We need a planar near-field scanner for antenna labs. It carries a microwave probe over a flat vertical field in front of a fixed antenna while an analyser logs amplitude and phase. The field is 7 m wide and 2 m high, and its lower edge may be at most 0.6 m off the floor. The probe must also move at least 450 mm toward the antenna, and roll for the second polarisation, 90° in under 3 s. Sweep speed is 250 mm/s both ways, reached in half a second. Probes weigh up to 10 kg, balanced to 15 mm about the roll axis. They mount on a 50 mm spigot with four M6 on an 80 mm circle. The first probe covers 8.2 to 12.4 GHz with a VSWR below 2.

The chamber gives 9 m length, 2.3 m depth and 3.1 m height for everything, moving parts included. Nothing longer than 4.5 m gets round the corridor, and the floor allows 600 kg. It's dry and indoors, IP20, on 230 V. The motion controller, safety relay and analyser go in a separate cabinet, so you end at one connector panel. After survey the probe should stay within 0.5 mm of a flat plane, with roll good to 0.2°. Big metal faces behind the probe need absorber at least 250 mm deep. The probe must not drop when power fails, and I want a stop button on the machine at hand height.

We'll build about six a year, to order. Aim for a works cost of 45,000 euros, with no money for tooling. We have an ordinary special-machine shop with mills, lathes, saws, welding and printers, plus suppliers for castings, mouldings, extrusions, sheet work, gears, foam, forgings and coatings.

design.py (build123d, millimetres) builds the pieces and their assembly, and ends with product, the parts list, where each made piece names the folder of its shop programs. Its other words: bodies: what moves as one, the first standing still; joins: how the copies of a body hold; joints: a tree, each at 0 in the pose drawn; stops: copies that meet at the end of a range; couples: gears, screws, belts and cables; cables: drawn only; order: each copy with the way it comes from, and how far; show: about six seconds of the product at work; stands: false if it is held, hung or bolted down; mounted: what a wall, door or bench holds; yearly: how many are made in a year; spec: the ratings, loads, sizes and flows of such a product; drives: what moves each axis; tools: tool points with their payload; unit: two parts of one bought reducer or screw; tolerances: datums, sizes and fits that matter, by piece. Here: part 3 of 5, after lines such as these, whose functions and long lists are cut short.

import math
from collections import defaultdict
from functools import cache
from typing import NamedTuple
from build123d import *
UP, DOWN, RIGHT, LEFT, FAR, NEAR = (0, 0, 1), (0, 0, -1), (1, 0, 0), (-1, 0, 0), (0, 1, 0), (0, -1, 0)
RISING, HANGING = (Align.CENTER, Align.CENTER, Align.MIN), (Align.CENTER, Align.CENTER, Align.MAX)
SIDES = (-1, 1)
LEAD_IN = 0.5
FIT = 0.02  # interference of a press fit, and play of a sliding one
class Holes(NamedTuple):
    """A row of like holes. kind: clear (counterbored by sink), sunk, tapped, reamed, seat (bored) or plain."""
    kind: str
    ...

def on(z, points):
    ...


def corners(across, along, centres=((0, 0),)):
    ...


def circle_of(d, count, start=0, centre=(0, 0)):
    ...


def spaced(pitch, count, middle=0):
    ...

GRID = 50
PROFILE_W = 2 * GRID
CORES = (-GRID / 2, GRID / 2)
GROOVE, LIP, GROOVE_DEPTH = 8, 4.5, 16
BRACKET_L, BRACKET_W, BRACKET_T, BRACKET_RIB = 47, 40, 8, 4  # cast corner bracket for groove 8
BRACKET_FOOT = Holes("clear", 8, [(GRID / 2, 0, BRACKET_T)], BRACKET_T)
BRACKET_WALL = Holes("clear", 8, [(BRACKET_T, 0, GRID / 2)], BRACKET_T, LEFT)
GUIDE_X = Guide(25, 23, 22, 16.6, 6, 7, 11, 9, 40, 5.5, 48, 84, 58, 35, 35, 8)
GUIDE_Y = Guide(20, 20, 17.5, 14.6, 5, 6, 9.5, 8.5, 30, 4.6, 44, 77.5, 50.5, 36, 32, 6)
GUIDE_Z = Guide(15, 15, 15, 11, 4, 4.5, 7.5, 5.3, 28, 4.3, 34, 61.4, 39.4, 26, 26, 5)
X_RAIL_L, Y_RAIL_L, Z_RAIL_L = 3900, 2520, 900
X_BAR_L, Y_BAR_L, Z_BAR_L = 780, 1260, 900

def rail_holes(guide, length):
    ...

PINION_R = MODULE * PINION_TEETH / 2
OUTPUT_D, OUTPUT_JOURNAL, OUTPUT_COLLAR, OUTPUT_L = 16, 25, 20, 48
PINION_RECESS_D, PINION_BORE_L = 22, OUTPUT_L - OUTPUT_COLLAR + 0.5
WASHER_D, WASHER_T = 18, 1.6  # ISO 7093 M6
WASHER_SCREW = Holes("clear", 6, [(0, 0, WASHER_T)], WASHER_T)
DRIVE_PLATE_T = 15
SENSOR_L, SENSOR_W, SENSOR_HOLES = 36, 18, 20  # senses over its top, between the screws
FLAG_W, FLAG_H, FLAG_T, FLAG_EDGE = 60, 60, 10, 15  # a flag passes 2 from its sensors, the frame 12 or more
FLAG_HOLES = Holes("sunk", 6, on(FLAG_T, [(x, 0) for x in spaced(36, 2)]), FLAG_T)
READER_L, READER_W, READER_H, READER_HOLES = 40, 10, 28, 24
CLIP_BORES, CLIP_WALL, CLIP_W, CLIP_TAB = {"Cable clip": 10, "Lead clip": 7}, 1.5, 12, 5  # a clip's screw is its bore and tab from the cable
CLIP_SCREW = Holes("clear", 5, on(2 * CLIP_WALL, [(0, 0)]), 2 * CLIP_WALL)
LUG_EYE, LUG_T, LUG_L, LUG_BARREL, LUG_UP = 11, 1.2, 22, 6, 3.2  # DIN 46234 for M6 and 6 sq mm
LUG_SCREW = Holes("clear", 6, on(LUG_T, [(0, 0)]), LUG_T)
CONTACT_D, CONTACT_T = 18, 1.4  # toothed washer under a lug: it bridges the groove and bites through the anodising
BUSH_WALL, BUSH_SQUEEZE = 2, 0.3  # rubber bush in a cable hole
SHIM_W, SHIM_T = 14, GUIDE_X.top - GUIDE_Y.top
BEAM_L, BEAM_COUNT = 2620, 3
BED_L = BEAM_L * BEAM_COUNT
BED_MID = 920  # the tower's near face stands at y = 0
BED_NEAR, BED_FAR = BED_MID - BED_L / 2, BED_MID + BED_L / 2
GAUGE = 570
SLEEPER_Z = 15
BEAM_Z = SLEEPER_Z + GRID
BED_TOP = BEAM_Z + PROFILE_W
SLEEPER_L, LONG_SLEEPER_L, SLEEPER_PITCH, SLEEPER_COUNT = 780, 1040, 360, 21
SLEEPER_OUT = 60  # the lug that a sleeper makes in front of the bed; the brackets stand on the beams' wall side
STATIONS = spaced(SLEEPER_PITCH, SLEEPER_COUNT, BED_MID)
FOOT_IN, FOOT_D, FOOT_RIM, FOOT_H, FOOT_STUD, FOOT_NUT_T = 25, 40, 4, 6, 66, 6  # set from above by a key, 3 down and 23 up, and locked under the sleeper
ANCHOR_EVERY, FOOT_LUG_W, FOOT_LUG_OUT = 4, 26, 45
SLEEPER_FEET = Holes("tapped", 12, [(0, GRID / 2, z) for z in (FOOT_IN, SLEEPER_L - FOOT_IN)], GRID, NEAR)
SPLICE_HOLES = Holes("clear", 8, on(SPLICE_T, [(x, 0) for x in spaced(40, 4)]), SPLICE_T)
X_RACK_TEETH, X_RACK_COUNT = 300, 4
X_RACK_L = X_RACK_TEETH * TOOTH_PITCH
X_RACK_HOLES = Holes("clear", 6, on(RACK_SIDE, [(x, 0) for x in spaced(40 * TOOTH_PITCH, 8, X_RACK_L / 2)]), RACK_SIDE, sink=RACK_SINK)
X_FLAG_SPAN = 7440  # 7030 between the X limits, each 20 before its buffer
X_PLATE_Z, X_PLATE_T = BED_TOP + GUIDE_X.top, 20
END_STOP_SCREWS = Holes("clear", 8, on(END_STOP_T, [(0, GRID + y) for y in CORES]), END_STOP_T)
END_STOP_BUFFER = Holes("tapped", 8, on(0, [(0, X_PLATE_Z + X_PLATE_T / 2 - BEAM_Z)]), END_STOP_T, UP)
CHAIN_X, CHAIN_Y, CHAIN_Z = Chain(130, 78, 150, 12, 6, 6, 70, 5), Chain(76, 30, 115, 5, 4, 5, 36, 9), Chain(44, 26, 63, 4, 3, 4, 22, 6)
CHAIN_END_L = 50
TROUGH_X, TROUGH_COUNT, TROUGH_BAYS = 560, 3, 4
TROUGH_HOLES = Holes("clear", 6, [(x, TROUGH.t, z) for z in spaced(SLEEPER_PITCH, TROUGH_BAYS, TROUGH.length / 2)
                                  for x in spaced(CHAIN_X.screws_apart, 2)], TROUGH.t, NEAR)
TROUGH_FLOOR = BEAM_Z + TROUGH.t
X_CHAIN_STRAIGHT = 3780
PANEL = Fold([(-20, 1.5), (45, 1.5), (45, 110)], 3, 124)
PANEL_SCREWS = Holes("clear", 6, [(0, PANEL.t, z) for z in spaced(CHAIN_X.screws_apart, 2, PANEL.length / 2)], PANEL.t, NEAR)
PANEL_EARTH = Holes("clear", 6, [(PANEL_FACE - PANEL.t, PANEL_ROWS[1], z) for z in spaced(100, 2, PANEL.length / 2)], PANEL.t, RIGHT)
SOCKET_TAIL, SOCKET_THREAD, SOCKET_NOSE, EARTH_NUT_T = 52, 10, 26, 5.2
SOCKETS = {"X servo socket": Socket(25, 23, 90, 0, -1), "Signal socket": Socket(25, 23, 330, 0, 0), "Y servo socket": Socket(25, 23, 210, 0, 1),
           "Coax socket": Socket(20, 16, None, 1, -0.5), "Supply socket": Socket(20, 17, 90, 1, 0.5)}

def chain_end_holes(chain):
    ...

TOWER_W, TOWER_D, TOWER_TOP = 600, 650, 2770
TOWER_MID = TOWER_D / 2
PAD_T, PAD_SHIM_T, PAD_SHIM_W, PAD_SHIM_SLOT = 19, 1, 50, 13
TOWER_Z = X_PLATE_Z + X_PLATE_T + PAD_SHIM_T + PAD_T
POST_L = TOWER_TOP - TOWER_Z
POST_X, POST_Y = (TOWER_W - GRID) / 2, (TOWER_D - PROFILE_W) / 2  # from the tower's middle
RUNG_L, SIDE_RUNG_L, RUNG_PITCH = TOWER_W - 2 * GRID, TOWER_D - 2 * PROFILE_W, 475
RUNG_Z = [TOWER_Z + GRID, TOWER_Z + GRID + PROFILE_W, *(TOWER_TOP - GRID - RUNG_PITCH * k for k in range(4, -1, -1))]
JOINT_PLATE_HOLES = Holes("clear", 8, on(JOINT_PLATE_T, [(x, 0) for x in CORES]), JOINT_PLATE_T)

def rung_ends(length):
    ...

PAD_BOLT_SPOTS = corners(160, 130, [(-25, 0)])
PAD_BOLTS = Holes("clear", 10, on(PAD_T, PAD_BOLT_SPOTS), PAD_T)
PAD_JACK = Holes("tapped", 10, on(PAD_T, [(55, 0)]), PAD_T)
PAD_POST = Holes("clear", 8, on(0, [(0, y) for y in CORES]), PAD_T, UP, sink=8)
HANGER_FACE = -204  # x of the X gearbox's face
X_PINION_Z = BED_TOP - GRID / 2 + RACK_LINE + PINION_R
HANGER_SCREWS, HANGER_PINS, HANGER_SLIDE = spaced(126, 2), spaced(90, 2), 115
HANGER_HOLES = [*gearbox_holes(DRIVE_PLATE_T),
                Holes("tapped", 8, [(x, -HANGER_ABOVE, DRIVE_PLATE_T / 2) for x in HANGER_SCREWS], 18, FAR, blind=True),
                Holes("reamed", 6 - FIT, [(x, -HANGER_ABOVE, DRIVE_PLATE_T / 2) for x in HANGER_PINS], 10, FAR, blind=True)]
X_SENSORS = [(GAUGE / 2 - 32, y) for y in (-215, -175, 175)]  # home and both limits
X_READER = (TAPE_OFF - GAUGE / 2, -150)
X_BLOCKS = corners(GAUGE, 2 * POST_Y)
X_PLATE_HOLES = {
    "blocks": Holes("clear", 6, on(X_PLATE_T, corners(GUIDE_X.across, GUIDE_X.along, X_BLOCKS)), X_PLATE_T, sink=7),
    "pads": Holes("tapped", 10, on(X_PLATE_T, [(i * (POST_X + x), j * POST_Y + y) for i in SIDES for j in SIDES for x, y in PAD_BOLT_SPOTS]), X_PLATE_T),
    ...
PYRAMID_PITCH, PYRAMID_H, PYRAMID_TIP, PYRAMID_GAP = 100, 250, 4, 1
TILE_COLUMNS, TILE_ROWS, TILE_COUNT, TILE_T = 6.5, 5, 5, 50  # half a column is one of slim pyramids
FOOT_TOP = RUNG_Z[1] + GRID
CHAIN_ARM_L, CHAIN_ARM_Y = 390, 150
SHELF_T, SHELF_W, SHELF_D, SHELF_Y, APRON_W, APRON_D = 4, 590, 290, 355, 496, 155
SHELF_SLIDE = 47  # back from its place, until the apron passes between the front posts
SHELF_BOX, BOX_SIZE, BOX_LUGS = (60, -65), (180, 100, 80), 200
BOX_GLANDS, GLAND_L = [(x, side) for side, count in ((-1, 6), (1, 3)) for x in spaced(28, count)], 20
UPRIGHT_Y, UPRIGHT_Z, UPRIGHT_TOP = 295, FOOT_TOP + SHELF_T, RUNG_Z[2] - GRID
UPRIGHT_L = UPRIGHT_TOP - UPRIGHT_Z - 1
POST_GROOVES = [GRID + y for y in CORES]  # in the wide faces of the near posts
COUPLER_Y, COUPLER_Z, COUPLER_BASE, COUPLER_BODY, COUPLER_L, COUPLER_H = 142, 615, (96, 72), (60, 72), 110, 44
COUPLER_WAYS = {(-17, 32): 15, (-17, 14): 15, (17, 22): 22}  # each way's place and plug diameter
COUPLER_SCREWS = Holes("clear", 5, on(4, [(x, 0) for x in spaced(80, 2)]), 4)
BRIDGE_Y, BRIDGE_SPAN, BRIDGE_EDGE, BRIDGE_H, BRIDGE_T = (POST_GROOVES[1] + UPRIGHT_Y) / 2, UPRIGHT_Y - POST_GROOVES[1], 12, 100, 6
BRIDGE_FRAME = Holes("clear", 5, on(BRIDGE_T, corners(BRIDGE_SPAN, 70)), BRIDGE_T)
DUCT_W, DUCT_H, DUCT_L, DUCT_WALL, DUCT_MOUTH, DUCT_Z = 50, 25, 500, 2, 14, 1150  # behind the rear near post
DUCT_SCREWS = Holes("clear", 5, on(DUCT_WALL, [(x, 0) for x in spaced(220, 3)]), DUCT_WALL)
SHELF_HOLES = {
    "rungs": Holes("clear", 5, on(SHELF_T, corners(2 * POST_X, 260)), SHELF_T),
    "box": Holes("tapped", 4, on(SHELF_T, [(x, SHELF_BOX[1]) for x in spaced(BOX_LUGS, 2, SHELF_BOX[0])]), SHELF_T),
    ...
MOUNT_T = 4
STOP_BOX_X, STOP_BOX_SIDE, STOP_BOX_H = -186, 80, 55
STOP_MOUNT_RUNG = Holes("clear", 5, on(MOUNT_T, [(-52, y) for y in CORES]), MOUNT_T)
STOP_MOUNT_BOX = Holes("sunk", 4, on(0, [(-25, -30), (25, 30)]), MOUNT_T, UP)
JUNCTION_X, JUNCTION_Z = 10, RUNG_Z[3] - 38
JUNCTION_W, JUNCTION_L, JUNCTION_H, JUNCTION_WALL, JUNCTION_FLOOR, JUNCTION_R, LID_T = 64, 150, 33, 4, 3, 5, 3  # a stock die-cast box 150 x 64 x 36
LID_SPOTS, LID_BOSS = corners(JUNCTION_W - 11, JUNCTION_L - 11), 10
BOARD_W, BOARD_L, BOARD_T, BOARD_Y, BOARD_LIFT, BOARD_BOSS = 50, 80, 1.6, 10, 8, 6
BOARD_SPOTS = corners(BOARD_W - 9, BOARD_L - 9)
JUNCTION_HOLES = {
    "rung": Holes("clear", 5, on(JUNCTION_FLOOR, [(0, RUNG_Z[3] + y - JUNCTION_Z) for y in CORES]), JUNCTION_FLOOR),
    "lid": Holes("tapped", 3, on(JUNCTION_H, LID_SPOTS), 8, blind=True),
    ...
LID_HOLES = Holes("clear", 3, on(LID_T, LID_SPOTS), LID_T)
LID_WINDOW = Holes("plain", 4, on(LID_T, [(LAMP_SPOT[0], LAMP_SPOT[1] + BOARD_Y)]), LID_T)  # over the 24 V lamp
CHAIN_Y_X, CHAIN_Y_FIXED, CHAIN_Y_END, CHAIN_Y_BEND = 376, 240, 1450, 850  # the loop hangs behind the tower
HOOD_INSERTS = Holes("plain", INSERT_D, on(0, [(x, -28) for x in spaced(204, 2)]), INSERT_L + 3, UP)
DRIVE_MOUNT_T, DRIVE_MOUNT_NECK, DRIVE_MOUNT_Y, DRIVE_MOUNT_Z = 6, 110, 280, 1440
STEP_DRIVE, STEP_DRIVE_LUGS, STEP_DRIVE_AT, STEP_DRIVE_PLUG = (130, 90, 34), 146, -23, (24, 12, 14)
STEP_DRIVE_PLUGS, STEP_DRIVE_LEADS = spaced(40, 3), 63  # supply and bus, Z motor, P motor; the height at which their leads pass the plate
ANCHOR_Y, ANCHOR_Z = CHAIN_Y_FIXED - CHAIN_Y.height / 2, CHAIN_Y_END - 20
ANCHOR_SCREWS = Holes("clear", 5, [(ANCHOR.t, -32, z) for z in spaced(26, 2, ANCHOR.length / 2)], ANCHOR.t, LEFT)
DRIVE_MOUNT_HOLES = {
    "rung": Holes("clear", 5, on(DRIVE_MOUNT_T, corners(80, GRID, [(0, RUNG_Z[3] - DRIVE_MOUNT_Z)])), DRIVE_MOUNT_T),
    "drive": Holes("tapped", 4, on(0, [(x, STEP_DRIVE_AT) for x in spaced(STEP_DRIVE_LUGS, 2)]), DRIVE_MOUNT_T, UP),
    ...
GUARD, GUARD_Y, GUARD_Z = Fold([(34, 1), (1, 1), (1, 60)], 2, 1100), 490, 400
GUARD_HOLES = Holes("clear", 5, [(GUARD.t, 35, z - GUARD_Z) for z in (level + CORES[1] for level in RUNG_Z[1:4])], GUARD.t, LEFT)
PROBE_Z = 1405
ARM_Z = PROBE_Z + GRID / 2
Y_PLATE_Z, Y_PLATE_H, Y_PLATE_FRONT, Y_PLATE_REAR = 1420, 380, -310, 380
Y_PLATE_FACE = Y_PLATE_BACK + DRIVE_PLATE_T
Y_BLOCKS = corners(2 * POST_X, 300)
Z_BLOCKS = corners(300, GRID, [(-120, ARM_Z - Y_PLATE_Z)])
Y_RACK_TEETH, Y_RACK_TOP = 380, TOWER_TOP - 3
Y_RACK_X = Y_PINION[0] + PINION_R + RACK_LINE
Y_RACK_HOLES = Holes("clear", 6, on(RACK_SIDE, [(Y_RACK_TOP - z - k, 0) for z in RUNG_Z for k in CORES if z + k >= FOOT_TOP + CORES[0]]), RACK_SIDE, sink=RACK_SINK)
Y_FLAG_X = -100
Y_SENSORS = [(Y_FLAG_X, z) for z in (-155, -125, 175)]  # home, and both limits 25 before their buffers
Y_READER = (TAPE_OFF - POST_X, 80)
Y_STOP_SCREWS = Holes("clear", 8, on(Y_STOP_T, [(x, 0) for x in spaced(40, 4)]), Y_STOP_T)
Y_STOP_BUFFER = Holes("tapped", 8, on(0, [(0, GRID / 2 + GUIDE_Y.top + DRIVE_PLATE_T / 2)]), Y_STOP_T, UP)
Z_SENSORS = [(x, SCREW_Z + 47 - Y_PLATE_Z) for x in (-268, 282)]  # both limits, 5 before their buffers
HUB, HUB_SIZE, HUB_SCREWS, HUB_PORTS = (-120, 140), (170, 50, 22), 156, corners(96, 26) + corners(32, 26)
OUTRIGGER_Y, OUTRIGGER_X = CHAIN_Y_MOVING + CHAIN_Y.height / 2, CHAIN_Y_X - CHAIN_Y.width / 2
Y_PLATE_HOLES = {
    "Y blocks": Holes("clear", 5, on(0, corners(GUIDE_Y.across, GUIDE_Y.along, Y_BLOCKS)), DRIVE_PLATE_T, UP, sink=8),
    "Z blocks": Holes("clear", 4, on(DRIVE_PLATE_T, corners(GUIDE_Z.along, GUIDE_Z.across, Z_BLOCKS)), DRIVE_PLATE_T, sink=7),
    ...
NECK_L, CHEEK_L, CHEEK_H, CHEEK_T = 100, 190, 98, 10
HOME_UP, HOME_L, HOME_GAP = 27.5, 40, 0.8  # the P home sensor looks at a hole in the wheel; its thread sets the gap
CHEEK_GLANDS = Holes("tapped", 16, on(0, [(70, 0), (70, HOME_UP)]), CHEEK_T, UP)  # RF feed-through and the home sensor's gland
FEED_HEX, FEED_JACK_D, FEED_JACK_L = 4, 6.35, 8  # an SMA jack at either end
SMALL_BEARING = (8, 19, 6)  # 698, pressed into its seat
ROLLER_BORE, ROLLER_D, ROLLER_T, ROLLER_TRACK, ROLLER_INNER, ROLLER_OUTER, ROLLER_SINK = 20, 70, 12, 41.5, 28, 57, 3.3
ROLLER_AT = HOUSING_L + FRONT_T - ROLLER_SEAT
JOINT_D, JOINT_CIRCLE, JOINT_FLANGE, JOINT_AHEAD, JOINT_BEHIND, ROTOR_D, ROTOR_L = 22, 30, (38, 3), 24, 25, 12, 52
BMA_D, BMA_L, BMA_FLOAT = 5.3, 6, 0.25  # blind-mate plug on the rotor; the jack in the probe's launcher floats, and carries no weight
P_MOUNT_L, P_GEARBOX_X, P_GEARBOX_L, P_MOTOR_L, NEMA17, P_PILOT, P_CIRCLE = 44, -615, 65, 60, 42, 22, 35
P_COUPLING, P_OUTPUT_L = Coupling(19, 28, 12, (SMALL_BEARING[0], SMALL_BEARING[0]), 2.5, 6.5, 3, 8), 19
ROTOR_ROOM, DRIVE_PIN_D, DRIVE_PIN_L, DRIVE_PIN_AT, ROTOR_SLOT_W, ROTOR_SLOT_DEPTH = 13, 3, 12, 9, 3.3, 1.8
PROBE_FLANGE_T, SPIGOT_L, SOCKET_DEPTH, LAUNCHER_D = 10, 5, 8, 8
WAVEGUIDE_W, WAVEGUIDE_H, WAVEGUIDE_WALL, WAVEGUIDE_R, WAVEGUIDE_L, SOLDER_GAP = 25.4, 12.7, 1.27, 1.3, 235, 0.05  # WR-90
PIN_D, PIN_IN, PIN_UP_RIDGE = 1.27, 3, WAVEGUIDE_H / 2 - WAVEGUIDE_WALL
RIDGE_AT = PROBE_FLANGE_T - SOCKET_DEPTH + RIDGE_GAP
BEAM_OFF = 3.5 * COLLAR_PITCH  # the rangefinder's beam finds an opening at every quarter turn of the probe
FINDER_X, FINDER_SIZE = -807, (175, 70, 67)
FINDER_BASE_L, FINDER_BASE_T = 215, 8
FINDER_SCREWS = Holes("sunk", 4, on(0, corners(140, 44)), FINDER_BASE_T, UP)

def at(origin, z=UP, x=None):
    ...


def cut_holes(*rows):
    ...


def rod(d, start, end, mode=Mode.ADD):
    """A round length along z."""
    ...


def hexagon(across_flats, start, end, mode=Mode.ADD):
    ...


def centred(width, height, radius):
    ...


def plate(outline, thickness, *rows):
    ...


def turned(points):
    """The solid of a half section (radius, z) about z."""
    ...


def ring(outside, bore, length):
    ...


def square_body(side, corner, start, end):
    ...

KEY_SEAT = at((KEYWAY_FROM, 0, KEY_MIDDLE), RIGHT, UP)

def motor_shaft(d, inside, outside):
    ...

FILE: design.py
def make_p_gearbox():
    with BuildPart() as case:
        rod(NEMA17, 12 - P_GEARBOX_L, 0)
        square_body(NEMA17, 3, -P_GEARBOX_L, 12 - P_GEARBOX_L)
        rod(P_PILOT, 0, 2)
        rod(SMALL_BEARING[0] + 0.1, -30, 2, Mode.SUBTRACT)
        cut_holes(Holes("tapped", 4, on(0, circle_of(P_CIRCLE, 4, 45)), 8))
    return case.part


def make_p_motor():
    with BuildPart() as motor:
        square_body(NEMA17, 4.5, -P_GEARBOX_L - P_MOTOR_L, -P_GEARBOX_L)
        rod(15, -P_GEARBOX_L - P_MOTOR_L - 12, -P_GEARBOX_L - P_MOTOR_L)  # plug for the phases and the encoder
    return motor.part


def make_p_output():
    return motor_shaft(SMALL_BEARING[0], 30, P_OUTPUT_L)


def make_bearing_inner():
    return ring(11.5, SMALL_BEARING[0], SMALL_BEARING[2])


def make_bearing_outer():
    return ring(SMALL_BEARING[1], 11.7, SMALL_BEARING[2])


def roller_track(side):
    """The rollers are drawn as one ridge on the inner ring, which runs in the outer ring's V."""
    r, middle = ROLLER_TRACK / 2 + side * 0.1, ROLLER_T / 2
    return [(r, 0), (r, middle - 3.4), (r + 3.4, middle), (r, middle + 3.4), (r, ROLLER_T)]


ROLLER_HOLES = Holes("clear", 3, on(ROLLER_T, circle_of(ROLLER_OUTER, 6)), ROLLER_T, sink=ROLLER_SINK)


def make_roller_outer():
    with BuildPart() as outer:
        add(turned([*roller_track(1), (ROLLER_D / 2, ROLLER_T), (ROLLER_D / 2, 0)]))
        chamfer(outer.edges().filter_by(GeomType.CIRCLE).group_by(SortBy.RADIUS)[-1], 0.6)
        cut_holes(ROLLER_HOLES)
    return outer.part


def make_roller_inner():
    with BuildPart() as inner:
        add(turned([*roller_track(-1), (ROLLER_BORE / 2, ROLLER_T), (ROLLER_BORE / 2, 0)]))
        chamfer(inner.edges().filter_by(GeomType.CIRCLE).group_by(SortBy.RADIUS)[0], 0.6)
        cut_holes(Holes("tapped", 3, on(ROLLER_T, circle_of(ROLLER_INNER, 6)), ROLLER_T))
    return inner.part

# ================================================================ bought pieces: electrics

JOINT_HOLES = Holes("clear", 3, on(-JOINT_FLANGE[1], circle_of(JOINT_CIRCLE, 4, 45)), JOINT_FLANGE[1], UP)
SMA_D, SMA_L = 8, 8


def make_rotary_joint_stator():
    with BuildPart() as stator:
        rod(JOINT_D, -JOINT_BEHIND, JOINT_AHEAD)
        rod(JOINT_FLANGE[0], -JOINT_FLANGE[1], 0)
        rod(SMA_D, -JOINT_BEHIND - SMA_L, -JOINT_BEHIND)
        rod(ROTOR_D + 0.1, 0, JOINT_AHEAD, Mode.SUBTRACT)
        cut_holes(JOINT_HOLES)
    return stator.part


def make_rotary_joint_rotor():
    with BuildPart() as rotor:
        rod(ROTOR_D - 2 * FIT, 0, JOINT_AHEAD + ROTOR_L)
        chamfer(rotor.edges().group_by(Axis.Z)[-1], LEAD_IN)
        rod(BMA_D, 0, JOINT_AHEAD + ROTOR_L + BMA_L)
        with Locations((0, ROTOR_D / 2, ROLLER_AT + ROLLER_T + DRIVE_PIN_AT - DRIVE_PIN_D)):  # the slot is open toward the probe
            Box(ROTOR_SLOT_W, 2 * ROTOR_SLOT_DEPTH, ROTOR_L, align=RISING, mode=Mode.SUBTRACT)
    return rotor.part


def make_launcher():
    """A floating blind-mate jack, whose centre pin reaches into the waveguide."""
    with BuildPart() as launcher:
        rod(LAUNCHER_D - SOLDER_GAP, -SPIGOT_L, PROBE_FLANGE_T - SOCKET_DEPTH)
        rod(LAUNCHER_D + 2, -SPIGOT_L - 2, -SPIGOT_L)
        rod(PIN_D, 0, RIDGE_AT + PIN_IN)
        cut_holes(Holes("seat", BMA_D + 2 * BMA_FLOAT, [(0, 0, -SPIGOT_L - 2)], BMA_L - 2, UP))
    return launcher.part


def make_feed_through():
    with BuildPart() as socket:
        hexagon(19, 0, FEED_HEX)
        rod(CHEEK_GLANDS.d, -CHEEK_T, 0)
        rod(FEED_JACK_D, -CHEEK_T - FEED_JACK_L, FEED_HEX + FEED_JACK_L)
    return socket.part


SENSOR_SCREWS = Holes("clear", 3, on(SENSOR_W, [(x, 0) for x in spaced(SENSOR_HOLES, 2)]), SENSOR_W, sink=4)


def make_sensor():
    """The lead leaves at +x."""
    return plate(centred(SENSOR_L, SENSOR_W, 1.5), SENSOR_W, SENSOR_SCREWS)


def make_home_sensor():
    """A threaded barrel; its face lies on z = 0."""
    with BuildPart() as sensor:
        rod(8, -HOME_L, 0)
        chamfer(sensor.edges().filter_by(GeomType.CIRCLE), LEAD_IN)
    return sensor.part


def make_earth_lug():
    """The wire leaves at +x."""
    with BuildPart() as lug:
        with BuildSketch():
            Circle(LUG_EYE / 2)
            Rectangle(LUG_L / 2 + 1, LUG_BARREL - 1, align=(Align.MIN, Align.CENTER))
            Circle(3.2, mode=Mode.SUBTRACT)
        extrude(amount=LUG_T)
        with Locations(at((LUG_L / 2, 0, LUG_UP), RIGHT)):
            Cylinder(LUG_BARREL / 2, LUG_L / 2, align=RISING)
    return lug.part


def make_cable_bush(hole):
    with BuildPart() as bush:
        rod(hole.d + 4 * BUSH_WALL, 0, BUSH_WALL)
        rod(hole.d + BUSH_SQUEEZE, -hole.depth, 0)
        rod(hole.d - 2 * BUSH_WALL, -hole.depth, BUSH_WALL, Mode.SUBTRACT)
    return bush.part


def make_read_head():
    return plate(centred(READER_L, READER_W, 1.5), READER_H, Holes("tapped", 4, on(0, [(x, 0) for x in spaced(READER_HOLES, 2)]), 8, UP))


def make_chain_end(chain):
    with BuildPart() as link:
        Box(chain.width, CHAIN_END_L, chain.height, align=RISING)
        with Locations((0, 0, chain.base)):
            Box(chain.width - 2 * chain.band, CHAIN_END_L, chain.height, align=RISING, mode=Mode.SUBTRACT)
        cut_holes(chain_end_holes(chain))
    return link.part


def make_chain_bend(chain):
    """The links that stand in the bend, on the -y side of its axis x. The straight runs change length and stand among the cables"""
    inner, outer, step = chain.radius - chain.height / 2, chain.radius + chain.height / 2, 180 / chain.links
    with BuildPart() as bend:
        with BuildSketch(Plane.YZ.offset(-chain.width / 2)):
            Circle(outer)
            Circle(inner, mode=Mode.SUBTRACT)
            Rectangle(outer, 2 * outer, align=(Align.MIN, Align.CENTER), mode=Mode.SUBTRACT)
            with PolarLocations(outer, chain.links - 1, 90 + step, 180 - step):  # gaps between the links
                Rectangle(chain.height / 2, chain.height / 8, mode=Mode.SUBTRACT)
        extrude(amount=chain.width)
        Box(chain.width - 2 * chain.band, 2 * outer, 2 * outer, mode=Mode.SUBTRACT)
        with BuildSketch(Plane.YZ):  # cross bars
            for radius in (inner + chain.base / 2, outer - chain.base):
                with PolarLocations(radius, chain.links, 90 + step / 2, 180):
                    Rectangle(3, chain.height / 2.5)
        extrude(amount=chain.width / 2 - chain.band, both=True)
    return bend.part


def make_panel_socket(size):
    """Goes in from behind with its cable on; z = 0 bears on the panel's back. A closed shell covers the contacts, and its nut clamps the cable."""
    with BuildPart() as socket:
        hexagon(size.thread + 4, -5, 0)
        rod(size.thread, 12 - SOCKET_TAIL, SOCKET_THREAD)
        hexagon(19, -SOCKET_TAIL, 12 - SOCKET_TAIL)
        rod(size.nose, SOCKET_THREAD, SOCKET_NOSE)
        rod(size.nose - 4, SOCKET_THREAD + 2, SOCKET_NOSE, Mode.SUBTRACT)
        if size.key is not None:
            with Locations(Rot(0, 0, size.key) * Pos(size.nose / 2 - 2.5, 0, SOCKET_THREAD + 2)):
                Box(3, 2, SOCKET_NOSE - SOCKET_THREAD - 4, align=RISING)
    return socket.part


GLAND_CAP = 25


def make_gland():
    with BuildPart() as gland:
        add(turned([(4, -8), (8, -8), (8, 0), (7.6, 0), (7.6, 5.5), (10.6, 5.5), (10.6, 19.5), (7.6, GLAND_CAP), (4, GLAND_CAP)]))
        hexagon(19, 0, 3.5)
        rod(8, -8, GLAND_CAP, Mode.SUBTRACT)
    return gland.part


def clip_middle(bore):
    return bore + CLIP_TAB, bore / 2 + CLIP_WALL + 0.2


def make_cable_clip(bore):
    """The cable runs along x, beside the screw."""
    off, up = clip_middle(bore)
    with BuildPart() as clip:
        with BuildSketch(Plane.YZ):
            with Locations((off / 2 - 3, CLIP_WALL)):
                Rectangle(off + 6, 2 * CLIP_WALL)
            with Locations((off, up)):
                Circle(bore / 2 + CLIP_WALL)
                Circle(bore / 2 + 0.1, mode=Mode.SUBTRACT)
        extrude(amount=CLIP_W / 2, both=True)
        cut_holes(CLIP_SCREW)
    return clip.part


BOX_SCREWS = Holes("clear", 4, on(4, [(x, 0) for x in spaced(BOX_LUGS, 2)]), 4)


def make_terminal_box():
    length, width, height = BOX_SIZE
    with BuildPart() as box:
        extrude(centred(length, width, 8), height - 16)
        extrude(Pos(0, 0, height - 16) * centred(length - 2, width - 2, 7), 1)
        extrude(Pos(0, 0, height - 15) * centred(length, width, 8), 15)
        extrude(centred(BOX_LUGS + 16, 30, 5), BOX_SCREWS.depth)
        with Locations(*[at((x, side * width / 2, height / 2), (0, side, 0)) for x, side in BOX_GLANDS]):
            Cylinder(8, GLAND_L, align=RISING)
        cut_holes(BOX_SCREWS)
    return box.part


def make_junction_box():
    """The room lies between four corner bosses for the lid's screws, and the board on four bosses on its floor."""
    with BuildPart() as box:
        extrude(centred(JUNCTION_W, JUNCTION_L, JUNCTION_R), JUNCTION_H)
        with BuildSketch(Plane.XY.offset(JUNCTION_FLOOR)):
            RectangleRounded(JUNCTION_W - 2 * LID_BOSS, JUNCTION_L - 2 * JUNCTION_WALL, 1.5)
            RectangleRounded(JUNCTION_W - 2 * JUNCTION_WALL, JUNCTION_L - 2 * LID_BOSS, 1.5)
        extrude(amount=JUNCTION_H, mode=Mode.SUBTRACT)
        with Locations(*JUNCTION_HOLES["board"].spots):
            Cylinder(BOARD_BOSS / 2, BOARD_LIFT, align=HANGING)
        cut_holes(*JUNCTION_HOLES.values())
    return box.part


def make_junction_lid():
    return plate(centred(JUNCTION_W, JUNCTION_L, JUNCTION_R), LID_T, LID_HOLES, LID_WINDOW)


def make_stop_box():
    with BuildPart() as box:
        extrude(centred(STOP_BOX_SIDE, STOP_BOX_SIDE, 8), STOP_BOX_H)
        fillet(box.edges().group_by(Axis.Z)[-1], 4)
        with Locations(at((0, -STOP_BOX_SIDE / 2, 22), NEAR)):  # gland
            Cylinder(10, GLAND_L, align=RISING)
        rod(22, STOP_BOX_H - 10, STOP_BOX_H, Mode.SUBTRACT)
        cut_holes(Holes("tapped", 4, STOP_MOUNT_BOX.spots, 10, UP))
    return box.part


def make_stop_button():
    with BuildPart() as button:
        rod(40, 16, 34)
        fillet(button.edges().group_by(Axis.Z)[-1], 9)
        rod(29, 0, 11)
        rod(22, -10, 16)
    return button.part


STEP_DRIVE_SCREWS = Holes("clear", 4, on(4, [(x, 0) for x in spaced(STEP_DRIVE_LUGS, 2)]), 4)


def make_step_drive():
    width, length, height = STEP_DRIVE
    with BuildPart() as drive:
        Box(width, length, height, align=RISING)
        Box(STEP_DRIVE_LUGS + 14, length, STEP_DRIVE_SCREWS.depth, align=RISING)
        with Locations((0, 0, height)):  # cooling ribs
            with GridLocations(10, 0, 12, 1):
                Box(5, length, 12, mode=Mode.SUBTRACT)
        with Locations(*[(x, length / 2, height / 2) for x in STEP_DRIVE_PLUGS]):  # keyed plugs
            Box(*STEP_DRIVE_PLUG, align=(Align.CENTER, Align.MIN, Align.CENTER))
        cut_holes(STEP_DRIVE_SCREWS)
    return drive.part


def make_wiring_duct():
    """The leads run along x, and are pressed in between its lips."""
    with BuildPart() as duct:
        Box(DUCT_L, DUCT_W, DUCT_H, align=RISING)
        with Locations((0, 0, DUCT_WALL)):
            Box(DUCT_L, DUCT_W - 2 * DUCT_WALL, DUCT_H - 2 * DUCT_WALL, align=RISING, mode=Mode.SUBTRACT)
            Box(DUCT_L, DUCT_MOUTH, DUCT_H, align=RISING, mode=Mode.SUBTRACT)
        cut_holes(DUCT_SCREWS)
    return duct.part


def make_coupler_block():
    with BuildPart() as block:
        extrude(centred(*COUPLER_BODY, 8), COUPLER_H)
        fillet(block.edges().group_by(Axis.Z)[-1], 4)
        extrude(centred(*COUPLER_BASE, 20), COUPLER_SCREWS.depth)
        for way, d in COUPLER_WAYS.items():
            with Locations(at((0, *way), RIGHT)):
                Cylinder(d / 2, COUPLER_L)
        cut_holes(COUPLER_SCREWS)
    return block.part


HUB_HOLES = Holes("clear", 4, on(HUB_SIZE[2], [(x, 0) for x in spaced(HUB_SCREWS, 2)]), HUB_SIZE[2], sink=7)
PLUG_L = 30


def make_sensor_hub():
    with BuildPart() as hub:
        extrude(centred(*HUB_SIZE[:2], 6), HUB_SIZE[2])
        with Locations(*on(HUB_SIZE[2], HUB_PORTS)):  # M12 plugs in their sockets
            Cylinder(7.5, PLUG_L, align=RISING)
        with Locations(at((HUB_SIZE[0] / 2, 0, HUB_SIZE[2] / 2), RIGHT)):
            Cylinder(8, GLAND_L, align=RISING)
        cut_holes(HUB_HOLES)
    return hub.part


FINDER_BEAM_UP = PROBE_Z + BEAM_OFF - ARM_Z - GRID - FINDER_BASE_T
FINDER_NOSE, FINDER_PLUG, FINDER_LENS = 55, (FINDER_SIZE[0] / 2, 20, 22), 24
FINDER_WINDOW = Holes("seat", 36, [(28, -FINDER_SIZE[1] / 2, 36)], 1.5, FAR)  # over its display


def make_rangefinder():
    length, width, height = FINDER_SIZE
    with BuildPart() as case:
        with Locations((FINDER_NOSE / 2, 0, 0)):
            Box(length - FINDER_NOSE, width, height, align=RISING)
        fillet(case.edges().filter_by(Axis.X).group_by(Axis.Z)[-1], 6)
        with Locations(at(FINDER_PLUG, RIGHT)):  # M12 plug
            Cylinder(7.5, PLUG_L, align=RISING)
        cut_holes(FINDER_WINDOW, Holes("tapped", 4, [p for p in FINDER_SCREWS.spots if p[0] > 0], 10, UP))
    return case.part


def make_rangefinder_optics():
    length, width, height = FINDER_SIZE
    with BuildPart() as optics:
        with Locations(((FINDER_NOSE - length) / 2, 0, 0)):
            Box(FINDER_NOSE, width, height, align=RISING)
        fillet(optics.edges().filter_by(Axis.X).group_by(Axis.Z)[-1], 6)
        cut_holes(Holes("seat", FINDER_LENS, [(-length / 2, 0, FINDER_BEAM_UP)], 5, RIGHT),
                  Holes("tapped", 4, [p for p in FINDER_SCREWS.spots if p[0] < 0], 10, UP))
    return optics.part


# ================================================================ where each copy goes, in the order of assembly

PLACES, BODIES, JOINS = defaultdict(list), defaultdict(list), []
FASTENERS = {}
CAP, BUTTON, SUNK = ("Cap screw", "ISO4762"), ("Button screw", "ISO7380"), ("Sunk screw", "ISO10642")


def world(place, point):
    return (place * Pos(point)).position


def heading(place, way):
    return world(place, way) - place.position


def mouths(place, holes, deeper=0):
    """A place at each hole, with z out of it."""
    return [place * at(Vector(spot) + Vector(holes.way) * deeper, -Vector(holes.way)) for spot in holes.spots]


def nut_places(place, holes, along, between=0):
    """Slot nuts behind these holes, in a groove that runs along `along`."""
    return [at(p.position, heading(p, UP), along) for p in mouths(place, holes, holes.depth + between + LIP)]


def join(firsts, seconds, how):
    pairs = zip(firsts, seconds) if len(firsts) == len(seconds) else [(a, seconds[0]) for a in firsts]
    JOINS.extend([a, b, how] for a, b in pairs)


class Bench:
    """A part of the scanner that is built aside, step by step."""

    def __init__(self, name, body):
        self.name, self.body, self.steps, self.taken = name, body, [], []

    def step(self, names, way, travel):
        self.steps.append({"put": names} | ({"from": [round(v, 6) for v in way], "travel": travel} if way is not None else {}))

    def round_corner(self, names, *path):
        """The moves are given from the place outward."""
        self.steps.append({"put": names, "path": [list(move) for move in path]})

    def copy(self, piece, places, body=None):
        names = []
        for place in places if isinstance(places, list) else [places]:
            PLACES[piece].append(place)
            names.append(f"{piece}-{len(PLACES[piece])}")
        BODIES[body or self.body] += names
        return names

    def fit(self, piece, places, way=None, travel=60, body=None):
        names = self.copy(piece, places, body)
        self.step(names, way, travel)
        return names

    def unit(self, parts, way=None, travel=60):
        """The parts (piece, place, body) of a bought unit go in together."""
        names = [self.copy(*part)[0] for part in parts]
        self.step(names, way, travel)
        return names

    def screw(self, kind, length, place, holes, body=None, aside=None):
        """aside: the move by which a screw leaves, once it is out of its bracket, if it can't go straight on."""
        piece = f"{kind[0]} M{holes.d}x{length}"
        FASTENERS[piece] = {"bought": f"{kind[1]} M{holes.d}x{length}"}
        places = [p for one in (place if isinstance(place, list) else [place]) for p in mouths(one, holes, holes.sink)]
        out, travel = heading(places[0], UP), length + holes.sink + 2
        if aside:
            self.round_corner(self.copy(piece, places, body), out * (travel + BRACKET_L), aside)
        else:
            self.fit(piece, places, out, travel, body)

    def nuts(self, d, places, way, travel):
        return self.fit(f"Slot nut M{d}", places, way, travel)

    def take(self, benches, way=None, travel=60):
        benches = benches if isinstance(benches, list) else [benches]
        self.taken += benches
        for bench in benches:
            self.step([f"@{bench.name}"], way, travel)

    def thread_in(self, bench, *path):
        self.taken.append(bench)
        self.round_corner([f"@{bench.name}"], *path)

    def groups(self):
        return [group for bench in self.taken for group in (*bench.groups(), {"group": bench.name, "steps": bench.steps})]


def servo_drive(bench, axis, place, holes, along_rack):
    """Gear motor and pinion; the pinion's teeth stand in the rack's gaps."""
    spun, rotor = place * Rot(0, 0, 90 + math.degrees(along_rack / PINION_R)), f"{axis} pinion"
    out = heading(place, UP)
    _, _, shaft = bench.unit([(f"{axis} gearbox", place, None), (f"{axis} servo motor", place, None), (f"{axis} gearbox output", spun, rotor)], -out)
    bench.screw(CAP, 16, place, holes)
    bench.round_corner(bench.copy("Key", spun * KEY_SEAT, rotor), heading(spun, RIGHT) * 5, out * 40)
    join(BODIES[rotor][-1:], [shaft], "press")
    bench.fit("Rack pinion", spun * Pos(0, 0, OUTPUT_COLLAR), out, body=rotor)
    washer = spun * Pos(0, 0, OUTPUT_COLLAR + PINION_BORE_L)
    bench.fit("Large washer", washer, out, 10, rotor)
    bench.screw(BUTTON, 16, washer, WASHER_SCREW, rotor)


def sensors(bench, places):
    bench.fit("Inductive sensor", places, heading(places[0], UP), 25)
    bench.screw(CAP, 20, places, SENSOR_SCREWS)


def clips(bench, piece, places, groove=None, travel=0):
    if groove:
        bench.nuts(5, [n for p in places for n in nut_places(p, CLIP_SCREW, groove)], groove, travel)
    bench.fit(piece, places, heading(places[0], UP), 20)
    bench.screw(BUTTON, 12, places, CLIP_SCREW)


def earth(bench, face, groove=None, travel=0):
    """An earth wire's lug on a toothed washer, under a screw of its own. Gives the lug's place."""
    lug = face * Pos(0, 0, CONTACT_T)
    if groove:
        bench.nuts(6, nut_places(lug, LUG_SCREW, groove, CONTACT_T), groove, travel)
    bench.fit("Contact washer", face, heading(face, UP), 15)
    bench.fit("Earth lug", lug, heading(face, UP), 15)
    bench.screw(BUTTON, 16, lug, LUG_SCREW)
    return lug


def dowels(bench, piece, place, holes, holder, body=None):
    places = mouths(place, holes, holes.depth)
    join(bench.fit(piece, places, heading(places[0], UP), holes.depth + 5, body), [holder], "press")


def chain_end(bench, piece, place, chain, length, travel=60, body=None):
    bench.fit(piece, place, heading(place, UP), travel, body)
    bench.screw(BUTTON, length, place, chain_end_holes(chain), body)


def absorber(bench, piece, place, columns, rows, sheet, pitch=PYRAMID_PITCH):
    """A foam base on its sheet, and the pyramids on the base. Half a column stands at the -x edge."""
    base = bench.fit(piece, place, heading(place, UP), 30)
    join(base, sheet, "glue")
    half = columns % 1
    for foam, across in (("Pyramid", spaced(pitch, int(columns), half * pitch / 2)), ("Slim pyramid", [(half - columns) * pitch / 2] if half else [])):
        if across:
            join(bench.fit(foam, [place * Pos(x, y, TILE_T) for x in across for y in spaced(PYRAMID_PITCH, rows)], heading(place, UP), 30), base, "glue")


# Every screw on a part that turns, and every set screw, goes in with medium thread locker.
site = Bench("scanner", "bed")

# ---------------------------------------------------------------- bed

TROUGH_STATIONS = STATIONS[:TROUGH_COUNT * TROUGH_BAYS]
sleeper_at = lambda y: at((-(GAUGE + GRID) / 2 - SLEEPER_OUT, y, SLEEPER_Z + GRID / 2), RIGHT, FAR)
long_sleepers = [sleeper_at(y) for y in TROUGH_STATIONS]
short_sleepers = [sleeper_at(y) for y in (BED_NEAR + GRID, *STATIONS[len(TROUGH_STATIONS):], BED_FAR - GRID)]
sleepers = long_sleepers + short_sleepers
bed_brackets = [[Pos((side * GAUGE + GRID) / 2, p.position.Y, BEAM_Z) for p in sleepers] for side in SIDES]
x_racks = [at((GRID / 2 - GAUGE / 2, y - X_RACK_L / 2, BED_TOP - GRID / 2), RIGHT, FAR) for y in spaced(X_RACK_L, X_RACK_COUNT, BED_MID)]
x_flags = [at((GAUGE / 2 - GRID / 2 - WASHER_T, y, BED_TOP - GRID / 2), LEFT, NEAR) for y in spaced(X_FLAG_SPAN, 2, BED_MID)]

lines = [Bench("front beam line", "bed"), Bench("rear beam line", "bed")]
for side, line, brackets in zip(SIDES, lines, bed_brackets):
    x, z = side * GAUGE / 2, BEAM_Z + GRID
    end_piece = "End beam" if side > 0 else "Bed beam"
    line.fit(end_piece, at((x, BED_NEAR, z), FAR, UP))
    line.fit("Bed beam", at((x, BED_NEAR + BEAM_L, z), FAR, UP), FAR)
    line.fit(end_piece, at((x, BED_FAR, z), NEAR, UP), FAR)
    splices = [at((x + GRID / 2, y, z + CORES[0]), RIGHT, FAR) for y in spaced(BEAM_L, BEAM_COUNT - 1, BED_MID)]
    line.nuts(8, [n for p in splices for n in nut_places(p, SPLICE_HOLES, FAR)] + [n for p in brackets for n in nut_places(p, BRACKET_WALL, FAR)], FAR, BED_L)
    line.fit("Splice plate", splices, RIGHT)
    line.screw(CAP, 25, splices, SPLICE_HOLES)
    line.fit("X slot bar", [at((x, y, BED_TOP - LIP), UP, FAR) for y in spaced(X_BAR_L, BED_L // X_BAR_L, BED_MID)], FAR, BED_L + 10)
lines[0].nuts(6, [n for p in x_racks for n in nut_places(p, X_RACK_HOLES, FAR)], FAR, BED_L)
lines[1].nuts(6, [n for p in x_flags for n in nut_places(p, FLAG_HOLES, FAR, WASHER_T)], FAR, BED_L)
CHAIN_X_FIXED, PANEL_Y = TROUGH_STATIONS[-2:]
bed_lug = earth(lines[1], at(((GAUGE + GRID) / 2, PANEL_Y + 105, BED_TOP - GRID / 2), RIGHT, NEAR), FAR, BED_L / 2)

ladder = Bench("bed frame", "bed")
ladder.fit("Long sleeper", long_sleepers)
ladder.fit("Sleeper", short_sleepers, UP)
for side, brackets in zip(SIDES, bed_brackets):
    ladder.nuts(8, [n for p in brackets for n in nut_places(p, BRACKET_FOOT, RIGHT)], (side, 0, 0), 160)
feet = [world(p, spot) for p in sleepers for spot in SLEEPER_FEET.spots]
anchored = [p for p in feet if round(p.Y) in STATIONS[::ANCHOR_EVERY]]
ladder.fit("Lock nut M12", [Pos(p.X, p.Y, SLEEPER_Z - FOOT_NUT_T) for p in feet], DOWN, 10)
ladder.fit("Levelling foot", [Pos(p.X, p.Y, 0) for p in feet if p not in anchored], DOWN, FOOT_STUD + 5)
BOLTED_DOWN = ladder.fit("Anchor foot", [Pos(p.X, p.Y, 0) for p in anchored], DOWN, FOOT_STUD + 5)
for line, brackets in zip(lines, bed_brackets):
    ladder.take(line, UP, 120)
    ladder.fit("Corner bracket", brackets, UP)
    ladder.screw(CAP, 20, brackets, BRACKET_FOOT)
    ladder.screw(CAP, 20, brackets, BRACKET_WALL)
site.take(ladder)

for y in spaced(X_RAIL_L, BED_L // X_RAIL_L, BED_MID):
    rails = [at((side * GAUGE / 2, y, BED_TOP), UP, FAR) for side in SIDES]
    site.fit("X rail", rails, UP)
    site.screw(CAP, 25, rails, rail_holes(GUIDE_X, X_RAIL_L))
join(site.fit("X scale tape", at((X_READER[0], BED_MID, BED_TOP), UP, FAR), UP), ["Bed beam-2"], "glue")
for rack in x_racks:
    site.fit("X rack", rack, RIGHT)
site.screw(CAP, 30, x_racks, X_RACK_HOLES)
site.fit("Large washer", [p for flag in x_flags for p in mouths(flag, FLAG_HOLES, FLAG_T + WASHER_T)], LEFT, 10)  # keep the flags clear of the blocks
site.fit("Limit flag", x_flags, LEFT)
site.screw(SUNK, 25, x_flags, FLAG_HOLES)
site.fit("X block", [at((x, TOWER_MID + y, BED_TOP), UP, FAR) for x, y in X_BLOCKS], NEAR, 3750, "tower")
for y, way, across in ((BED_NEAR, NEAR, RIGHT), (BED_FAR, FAR, LEFT)):
    stop = at((GAUGE / 2, y, BEAM_Z), way, across)
    site.fit("End stop", stop, way)
    site.screw(CAP, 40, stop, END_STOP_SCREWS)
    site.fit("Buffer", mouths(stop, END_STOP_BUFFER), -Vector(way), 15)

troughs = [at((TROUGH_X, y - SLEEPER_PITCH / 2, BEAM_Z), FAR, LEFT) for y in TROUGH_STATIONS[::TROUGH_BAYS]]
site.nuts(6, [n for p in troughs for n in nut_places(p, TROUGH_HOLES, RIGHT)], RIGHT, 160)
for trough in troughs:
    site.fit("Chain trough", trough, UP, 110)
site.screw(BUTTON, 12, troughs[:-1], TROUGH_HOLES)
site.screw(BUTTON, 12, troughs[-1], TROUGH_HOLES._replace(spots=TROUGH_HOLES.spots[:4]))
CHAIN_X_MOVING = CHAIN_ARM_Y + CORES[0]
CHAIN_X_BEND = (CHAIN_X_FIXED + CHAIN_X_MOVING - CHAIN_END_L - X_CHAIN_STRAIGHT) / 2
CHAIN_X_LOW = TROUGH_FLOOR + CHAIN_X.height / 2
fixed_link = Pos(TROUGH_X, CHAIN_X_FIXED, TROUGH_FLOOR)
chain_end(site, "X chain end", fixed_link, CHAIN_X, 20, 110)
site.fit("X chain bend", Pos(TROUGH_X, CHAIN_X_BEND, CHAIN_X_LOW + CHAIN_X.radius), UP, 110, "X chain bend")
panel = at((TROUGH_X - PANEL.length / 2, PANEL_Y, TROUGH_FLOOR), RIGHT, FAR)
inlet = Bench("connector panel", "bed")
inlet.fit("Connector panel", panel)
# Two earth studs, for the bed and for the tower; the cabinet's earth lead goes under a second nut on the first
studs = [world(panel, spot) for spot in PANEL_EARTH.spots]
panel_lugs = [at(stud, NEAR, way) for stud, way in zip(studs, (LEFT, UP))]
inlet.fit("Earth lug", panel_lugs, NEAR, 15)
inlet.screw(CAP, 25, panel_lugs, LUG_SCREW)
inlet.fit("Earth nut", [at(stud + (0, PANEL.t, 0), FAR) for stud in studs], FAR, 25)
inlet.fit("Earth nut", at(studs[0] + (0, PANEL.t + EARTH_NUT_T, 0), FAR), FAR, 25)
site.take(inlet, UP, 110)
site.screw(BUTTON, 16, panel, PANEL_SCREWS)
sockets = {piece: at(world(panel, size.hole.spots[0]) - (0, PANEL.t, 0), FAR, RIGHT) for piece, size in SOCKETS.items()}
for piece, place in sockets.items():
    site.fit(piece, place, NEAR, 35)
    site.fit(f"Socket nut M{SOCKETS[piece].thread}", place * Pos(0, 0, PANEL.t), FAR, 30)

# ---------------------------------------------------------------- X carriage

x_plate = Pos(0, TOWER_MID, X_PLATE_Z)
hanger = at((HANGER_FACE, TOWER_MID, X_PINION_Z), LEFT, FAR)
x_drive = Bench("X drive", "tower")
x_drive.fit("Drive hanger", hanger)
servo_drive(x_drive, "X", hanger, HANGER_HOLES[1], TOWER_MID - x_racks[0].position.Y)
cart = Bench("X carriage", "tower")
cart.fit("X plate", x_plate)
dowels(cart, "Dowel 6x20", x_plate, X_PLATE_HOLES["datum"], "X plate-1")
sensors(cart, [x_plate * at((x, y, 0), DOWN, LEFT) for x, y in X_SENSORS])
shim = x_plate * at((*X_READER, 0), DOWN, FAR)
cart.fit("Reader shim", shim, DOWN)
cart.fit("Read head", shim * Pos(0, 0, SHIM_T), DOWN)
cart.screw(CAP, 30, x_plate, X_PLATE_HOLES["reader"])
reader_clip = x_plate * at(X_PLATE_HOLES["clip"].spots[0], DOWN, LEFT)  # keeps the read head's lead off the rack
clips(cart, "Cable clip", [reader_clip])
site.take(cart, UP, 100)
site.body = "tower"
site.screw(CAP, 20, x_plate, X_PLATE_HOLES["blocks"])
site.thread_in(x_drive, (HANGER_SLIDE, 0, 0), (0, 0, 120))
pull_dowels = site.fit("Pull dowel", mouths(hanger, HANGER_HOLES[3], HANGER_HOLES[3].depth), UP, 35)
for holder in ("X plate-1", "Drive hanger-1"):
    join(pull_dowels, [holder], "press")
site.screw(CAP, 35, x_plate, X_PLATE_HOLES["hanger"])

# ---------------------------------------------------------------- tower

frame = Bench("tower", "tower")
frame.fit("Post", [at((x, TOWER_MID + y, TOWER_Z), UP, FAR if y < 0 else NEAR) for x, y in corners(2 * POST_X, 2 * POST_Y)])
rungs, rung_joints = {}, []
for level, z in enumerate(RUNG_Z):
    for face, piece, length, place in (("near", "Rung", RUNG_L, at((-RUNG_L / 2, GRID / 2, z), RIGHT, UP)),
                                       ("far", "Rung", RUNG_L, at((-RUNG_L / 2, TOWER_D - GRID / 2, z), RIGHT, UP)),
                                       ("front", "Side rung", SIDE_RUNG_L, at((-POST_X, PROFILE_W, z), FAR, UP)),
                                       ("rear", "Side rung", SIDE_RUNG_L, at((POST_X, PROFILE_W, z), FAR, UP))):
        rungs[face, level] = rung = Bench(f"{face} rung {level + 1}", "tower")
        rung.fit(piece, place)
        for end in rung_ends(length):
            out = -heading(place, end.way)
            rung_joints.append((rung, at(world(place, (0, 0, end.spots[0][2])) + out * LIP, out, UP)))
        frame.take(rung, UP, TOWER_TOP - z + PROFILE_W)
for side in SIDES:
    pads = [at((side * POST_X, y, TOWER_Z - PAD_T), UP, (side, 0, 0)) for y in spaced(2 * POST_Y, 2, TOWER_MID)]
    frame.fit("Tower pad", pads, DOWN)
    frame.screw(CAP, 30, pads, PAD_POST)
pads = PLACES["Tower pad"]

Y_RAIL_Z = TOWER_Z + POST_L / 2
frame.fit("Y slot bar", [at((x * POST_X, TOWER_D - LIP, z), FAR, UP) for x in SIDES for z in spaced(Y_BAR_L, 2, Y_RAIL_Z)], UP, POST_L + 10)
y_rails = [at((x * POST_X, TOWER_D, Y_RAIL_Z), FAR, UP) for x in SIDES]
frame.fit("Y rail", y_rails, FAR)
frame.screw(CAP, 20, y_rails, rail_holes(GUIDE_Y, Y_RAIL_L))
join(frame.fit("Y scale tape", at((Y_READER[0], TOWER_D, Y_RAIL_Z), FAR, UP), FAR), ["Post-2"], "glue")
y_rack = at((Y_RACK_X, TOWER_D, Y_RACK_TOP), FAR, DOWN)
for level, z in enumerate(RUNG_Z[1:], 1):
    rungs["far", level].nuts(6, [n for n in nut_places(y_rack, Y_RACK_HOLES, RIGHT) if abs(n.position.Z - z) < GRID], RIGHT, 80)
frame.fit("Y rack", y_rack, FAR)
frame.screw(CAP, 30, y_rack, Y_RACK_HOLES)
for level, way, across in ((0, DOWN, LEFT), (len(RUNG_Z) - 1, UP, RIGHT)):
    flag = at((Y_FLAG_X, TOWER_D, RUNG_Z[level] + CORES[1]), FAR, across)
    stop = at((0, TOWER_D - GRID / 2, RUNG_Z[level] + way[2] * GRID), way, across)
    rungs["far", level].nuts(6, nut_places(flag, FLAG_HOLES, RIGHT), LEFT, 200)
    rungs["far", level].nuts(8, nut_places(stop, Y_STOP_SCREWS, RIGHT), LEFT, 330)
    frame.fit("Limit flag", flag, FAR)
    frame.screw(SUNK, 25, flag, FLAG_HOLES)
    frame.fit("Y stop", stop, way)
    frame.screw(BUTTON, 25, stop, Y_STOP_SCREWS)
    frame.fit("Buffer", mouths(stop, Y_STOP_BUFFER), -Vector(way), 15)
frame.fit("Y block", [at((x, TOWER_D, Y_PLATE_Z + z), FAR, UP) for x, z in Y_BLOCKS], UP, 1560, "carriage")

site.fit("Pad shim", [pad * at((x, y, -PAD_SHIM_T), UP, RIGHT if x < 0 else LEFT) for pad in pads for x, y in PAD_BOLT_SPOTS], UP, 25)
site.take(frame, UP, 100)
site.fit("Jack screw", [p for pad in pads for p in mouths(pad, PAD_JACK)], UP, 25)
site.screw(CAP, 35, pads, PAD_BOLTS)

chain_arm = at((TOWER_W / 2 - GRID, CHAIN_ARM_Y, FOOT_TOP + GRID / 2), RIGHT, FAR)
moving_link = at((TROUGH_X, CHAIN_X_MOVING, FOOT_TOP), DOWN, LEFT)
arm_brackets = [at((TOWER_W / 2, CHAIN_ARM_Y + y, FOOT_TOP), DOWN, RIGHT) for y in CORES]
rungs["rear", 1].nuts(8, [n for p in arm_brackets for n in nut_places(p, BRACKET_WALL, FAR)], NEAR, 100)
towing = Bench("chain arm", "tower")
towing.fit("Chain arm", chain_arm)
towing.nuts(8, [n for p in arm_brackets for n in nut_places(p, BRACKET_FOOT, RIGHT)], LEFT, 100)
towing.fit("Corner bracket", arm_brackets, DOWN)
towing.screw(CAP, 20, arm_brackets, BRACKET_FOOT)
towing.nuts(6, nut_places(moving_link, chain_end_holes(CHAIN_X), RIGHT), RIGHT, 140)
chain_end(towing, "X chain end", moving_link, CHAIN_X, 16)
site.take(towing, RIGHT, 100)
site.screw(CAP, 20, arm_brackets, BRACKET_WALL)

shelf = Pos(0, SHELF_Y, FOOT_TOP)
terminal_box = shelf * Pos(*SHELF_BOX, SHELF_T)
upright_brackets = [at((POST_X, UPRIGHT_Y + GRID / 2, z), way, FAR) for z, way in ((UPRIGHT_Z, UP), (UPRIGHT_TOP, DOWN))]
*front_nuts, near_nut, far_nut = nut_places(shelf, SHELF_HOLES["rungs"], FAR)
rungs["front", 1].nuts(5, front_nuts, FAR, 350)
for d, places in ((5, [near_nut]), (8, nut_places(upright_brackets[0], BRACKET_FOOT, FAR, SHELF_T)), (5, [far_nut])):
    rungs["rear", 1].nuts(d, places, FAR, 350)
site.round_corner(site.copy("Shelf", shelf), (0, SHELF_SLIDE, 0), (-TOWER_W, 0, 0))
site.screw(BUTTON, 16, shelf, SHELF_HOLES["rungs"])
join(site.fit("Shelf bush", mouths(shelf, SHELF_HOLES["cables"]), UP, 15), ["Shelf-1"], "press")
join(site.fit("Lead bush", mouths(shelf, SHELF_HOLES["reader"]), UP, 15), ["Shelf-1"], "press")
bridge = at((POST_X - GRID / 2, BRIDGE_Y, COUPLER_Z), LEFT, NEAR)
bridge_nuts = nut_places(bridge, BRIDGE_FRAME, UP)
rungs["rear", 2].nuts(8, nut_places(upright_brackets[1], BRACKET_FOOT, FAR), FAR, 230)
stand = Bench("upright", "tower")
stand.fit("Upright", Pos(POST_X, UPRIGHT_Y, UPRIGHT_Z))
stand.nuts(5, bridge_nuts[:2], UP, UPRIGHT_L)
stand.nuts(8, [n for p in upright_brackets for n in nut_places(p, BRACKET_WALL, UP)], UP, UPRIGHT_L)
stand.fit("Corner bracket", upright_brackets, FAR)
stand.screw(CAP, 20, upright_brackets, BRACKET_WALL)
site.take(stand, RIGHT)
for length, bracket in zip((25, 20), upright_brackets):
    site.screw(CAP, length, bracket, BRACKET_FOOT, aside=(TOWER_W, 0, 0))
site.nuts(5, bridge_nuts[2:], UP, POST_L)
site.fit("Coupler plate", bridge, LEFT)
site.screw(BUTTON, 16, bridge, BRIDGE_FRAME)
coupler = at((bridge.position.X - BRIDGE_T, COUPLER_Y, COUPLER_Z), LEFT, UP)
site.fit("Coupler block", coupler, LEFT)
site.screw(BUTTON, 12, coupler, COUPLER_SCREWS)
sill_clips = [Pos(x, GRID / 2, FOOT_TOP) for x in spaced(260, 2)]
rungs["near", 1].nuts(5, [n for p in sill_clips for n in nut_places(p, CLIP_SCREW, RIGHT)], RIGHT, RUNG_L)
clips(site, "Lead clip", sill_clips)
site.fit("Terminal box", terminal_box, UP, 100)
site.screw(BUTTON, 8, terminal_box, BOX_SCREWS)

stop_mount = at((STOP_BOX_X, 0, RUNG_Z[3]), NEAR, RIGHT)
junction = at((JUNCTION_X, 0, JUNCTION_Z), NEAR, RIGHT)
rungs["near", 3].nuts(5, nut_places(stop_mount, STOP_MOUNT_RUNG, RIGHT) + nut_places(junction, JUNCTION_HOLES["rung"], RIGHT), LEFT, 280)
station = Bench("stop station", "tower")
station.fit("Stop mount", stop_mount)
station.unit([("Stop box", stop_mount * Pos(0, 0, MOUNT_T), None), ("Stop button", stop_mount * Pos(0, 0, MOUNT_T + STOP_BOX_H), None)], NEAR)
station.screw(SUNK, 12, stop_mount, STOP_MOUNT_BOX)
site.take(station, NEAR)
site.screw(BUTTON, 16, stop_mount, STOP_MOUNT_RUNG)
site.fit("Junction box", junction, NEAR)
site.screw(BUTTON, 12, junction, JUNCTION_HOLES["rung"])
site.fit("Cable gland", mouths(junction, JUNCTION_HOLES["glands"]), DOWN, 12)
site.fit("Cable gland", mouths(junction, JUNCTION_HOLES["stop"]), LEFT, 12)
board = junction * Pos(0, BOARD_Y, JUNCTION_FLOOR + BOARD_LIFT)
site.fit("Junction board", board, NEAR, 40)
site.screw(BUTTON, 6, board, Holes("clear", 3, on(BOARD_T, BOARD_SPOTS), BOARD_T))
site.fit("Junction lid", junction * Pos(0, 0, JUNCTION_H), NEAR)
site.screw(BUTTON, 8, junction * Pos(0, 0, JUNCTION_H), LID_HOLES)

drive_mount = at((TOWER_W / 2, DRIVE_MOUNT_Y, DRIVE_MOUNT_Z), RIGHT, FAR)
guard = Pos(TOWER_W / 2, GUARD_Y, GUARD_Z)
rungs["rear", 3].nuts(5, nut_places(drive_mount, DRIVE_MOUNT_HOLES["rung"], FAR), FAR, 370)
for level, nut in enumerate(nut_places(guard, GUARD_HOLES, FAR), 1):
    rungs["rear", level].nuts(5, [nut], FAR, 50)
step_drive, hood = (drive_mount * at((0, y, 0), DOWN, LEFT) for y in (STEP_DRIVE_AT, 0))
anchor = Pos(TOWER_W / 2 + DRIVE_MOUNT_T, ANCHOR_Y, ANCHOR_Z)
anchor_link = at((CHAIN_Y_X, ANCHOR_Y, CHAIN_Y_END), FAR, LEFT)
drives = Bench("stepper drive", "tower")
drives.fit("Drive mount", drive_mount)
drives.fit("Stepper drive", step_drive, LEFT)
drives.screw(BUTTON, 10, step_drive, STEP_DRIVE_SCREWS)
join(drives.fit("Lead bush", mouths(drive_mount, DRIVE_MOUNT_HOLES["leads"]), RIGHT, 15), ["Drive mount-1"], "press")
drives.fit("Chain anchor", anchor, RIGHT)
drives.screw(BUTTON, 12, anchor, ANCHOR_SCREWS)
chain_end(drives, "Y chain end", anchor_link, CHAIN_Y, 10)
site.take(drives, RIGHT, 80)
site.screw(BUTTON, 16, drive_mount, DRIVE_MOUNT_HOLES["rung"])
shell = Bench("drive hood", "tower")
shell.fit("Drive hood", hood)
join(shell.fit("Hood insert", mouths(hood, HOOD_INSERTS), RIGHT, 10), ["Drive hood-1"], "press")
site.take(shell, LEFT)
site.screw(CAP, 12, drive_mount, DRIVE_MOUNT_HOLES["hood"])
site.fit("Chain guard", guard, RIGHT)
site.screw(BUTTON, 12, guard, GUARD_HOLES)
duct = at((TOWER_W / 2, POST_GROOVES[1], DUCT_Z), RIGHT, UP)
site.nuts(5, nut_places(duct, DUCT_SCREWS, UP), UP, POST_L)
site.fit("Wiring duct", duct, RIGHT)
site.screw(BUTTON, 12, duct, DUCT_SCREWS)
post_lugs = [earth(site, at((TOWER_W / 2, POST_GROOVES[0], z), RIGHT, way), UP, POST_L) for z, way in ((COUPLER_Z, DOWN), (Y_PLATE_Z, UP))]
for rung, joint in rung_joints:  # a rung gets its joint plates on the bench, once its slot nuts are in
    rung.fit("Joint plate", joint, heading(joint, UP), 10)
    rung.screw(BUTTON, 25, joint, JOINT_PLATE_HOLES)

# ---------------------------------------------------------------- Y carriage

y_plate = at((0, Y_PLATE_FACE, Y_PLATE_Z), NEAR, RIGHT)
lift = Bench("Y carriage", "carriage")
lift.fit("Y plate", y_plate)
for piece, row in (("Dowel 6x20", "Y datum"), ("Dowel 6x20", "Z datum"), ("Dowel 5x16", "mount pins")):
    dowels(lift, piece, y_plate, Y_PLATE_HOLES[row], "Y plate-1")
lift.fit("Z block", [y_plate * Pos(x, y, -GUIDE_Z.top) for x, y in Z_BLOCKS], FAR)
lift.screw(CAP, 12, y_plate, Y_PLATE_HOLES["Z blocks"])
sensors(lift, [y_plate * at((x, y, DRIVE_PLATE_T), UP, LEFT) for x, y in Y_SENSORS])
sensors(lift, [y_plate * at((x, y, 0), DOWN, LEFT if x > 0 else RIGHT) for x, y in Z_SENSORS])
lift.fit("Read head", y_plate * at((*Y_READER, DRIVE_PLATE_T), UP, NEAR), NEAR)
lift.screw(CAP, 16, y_plate, Y_PLATE_HOLES["reader"])
hub = y_plate * at((*HUB, 0), DOWN, RIGHT)
lift.fit("Sensor hub", hub, FAR)
lift.screw(CAP, 25, hub, HUB_HOLES)
outrigger = at((OUTRIGGER_X, OUTRIGGER_Y, ANCHOR_Z), RIGHT, FAR)
outrigger_link = at((CHAIN_Y_X, OUTRIGGER_Y, CHAIN_Y_END), NEAR, RIGHT)
lift.fit("Chain outrigger", outrigger, NEAR)
lift.screw(CAP, 20, y_plate, Y_PLATE_HOLES["outrigger"])
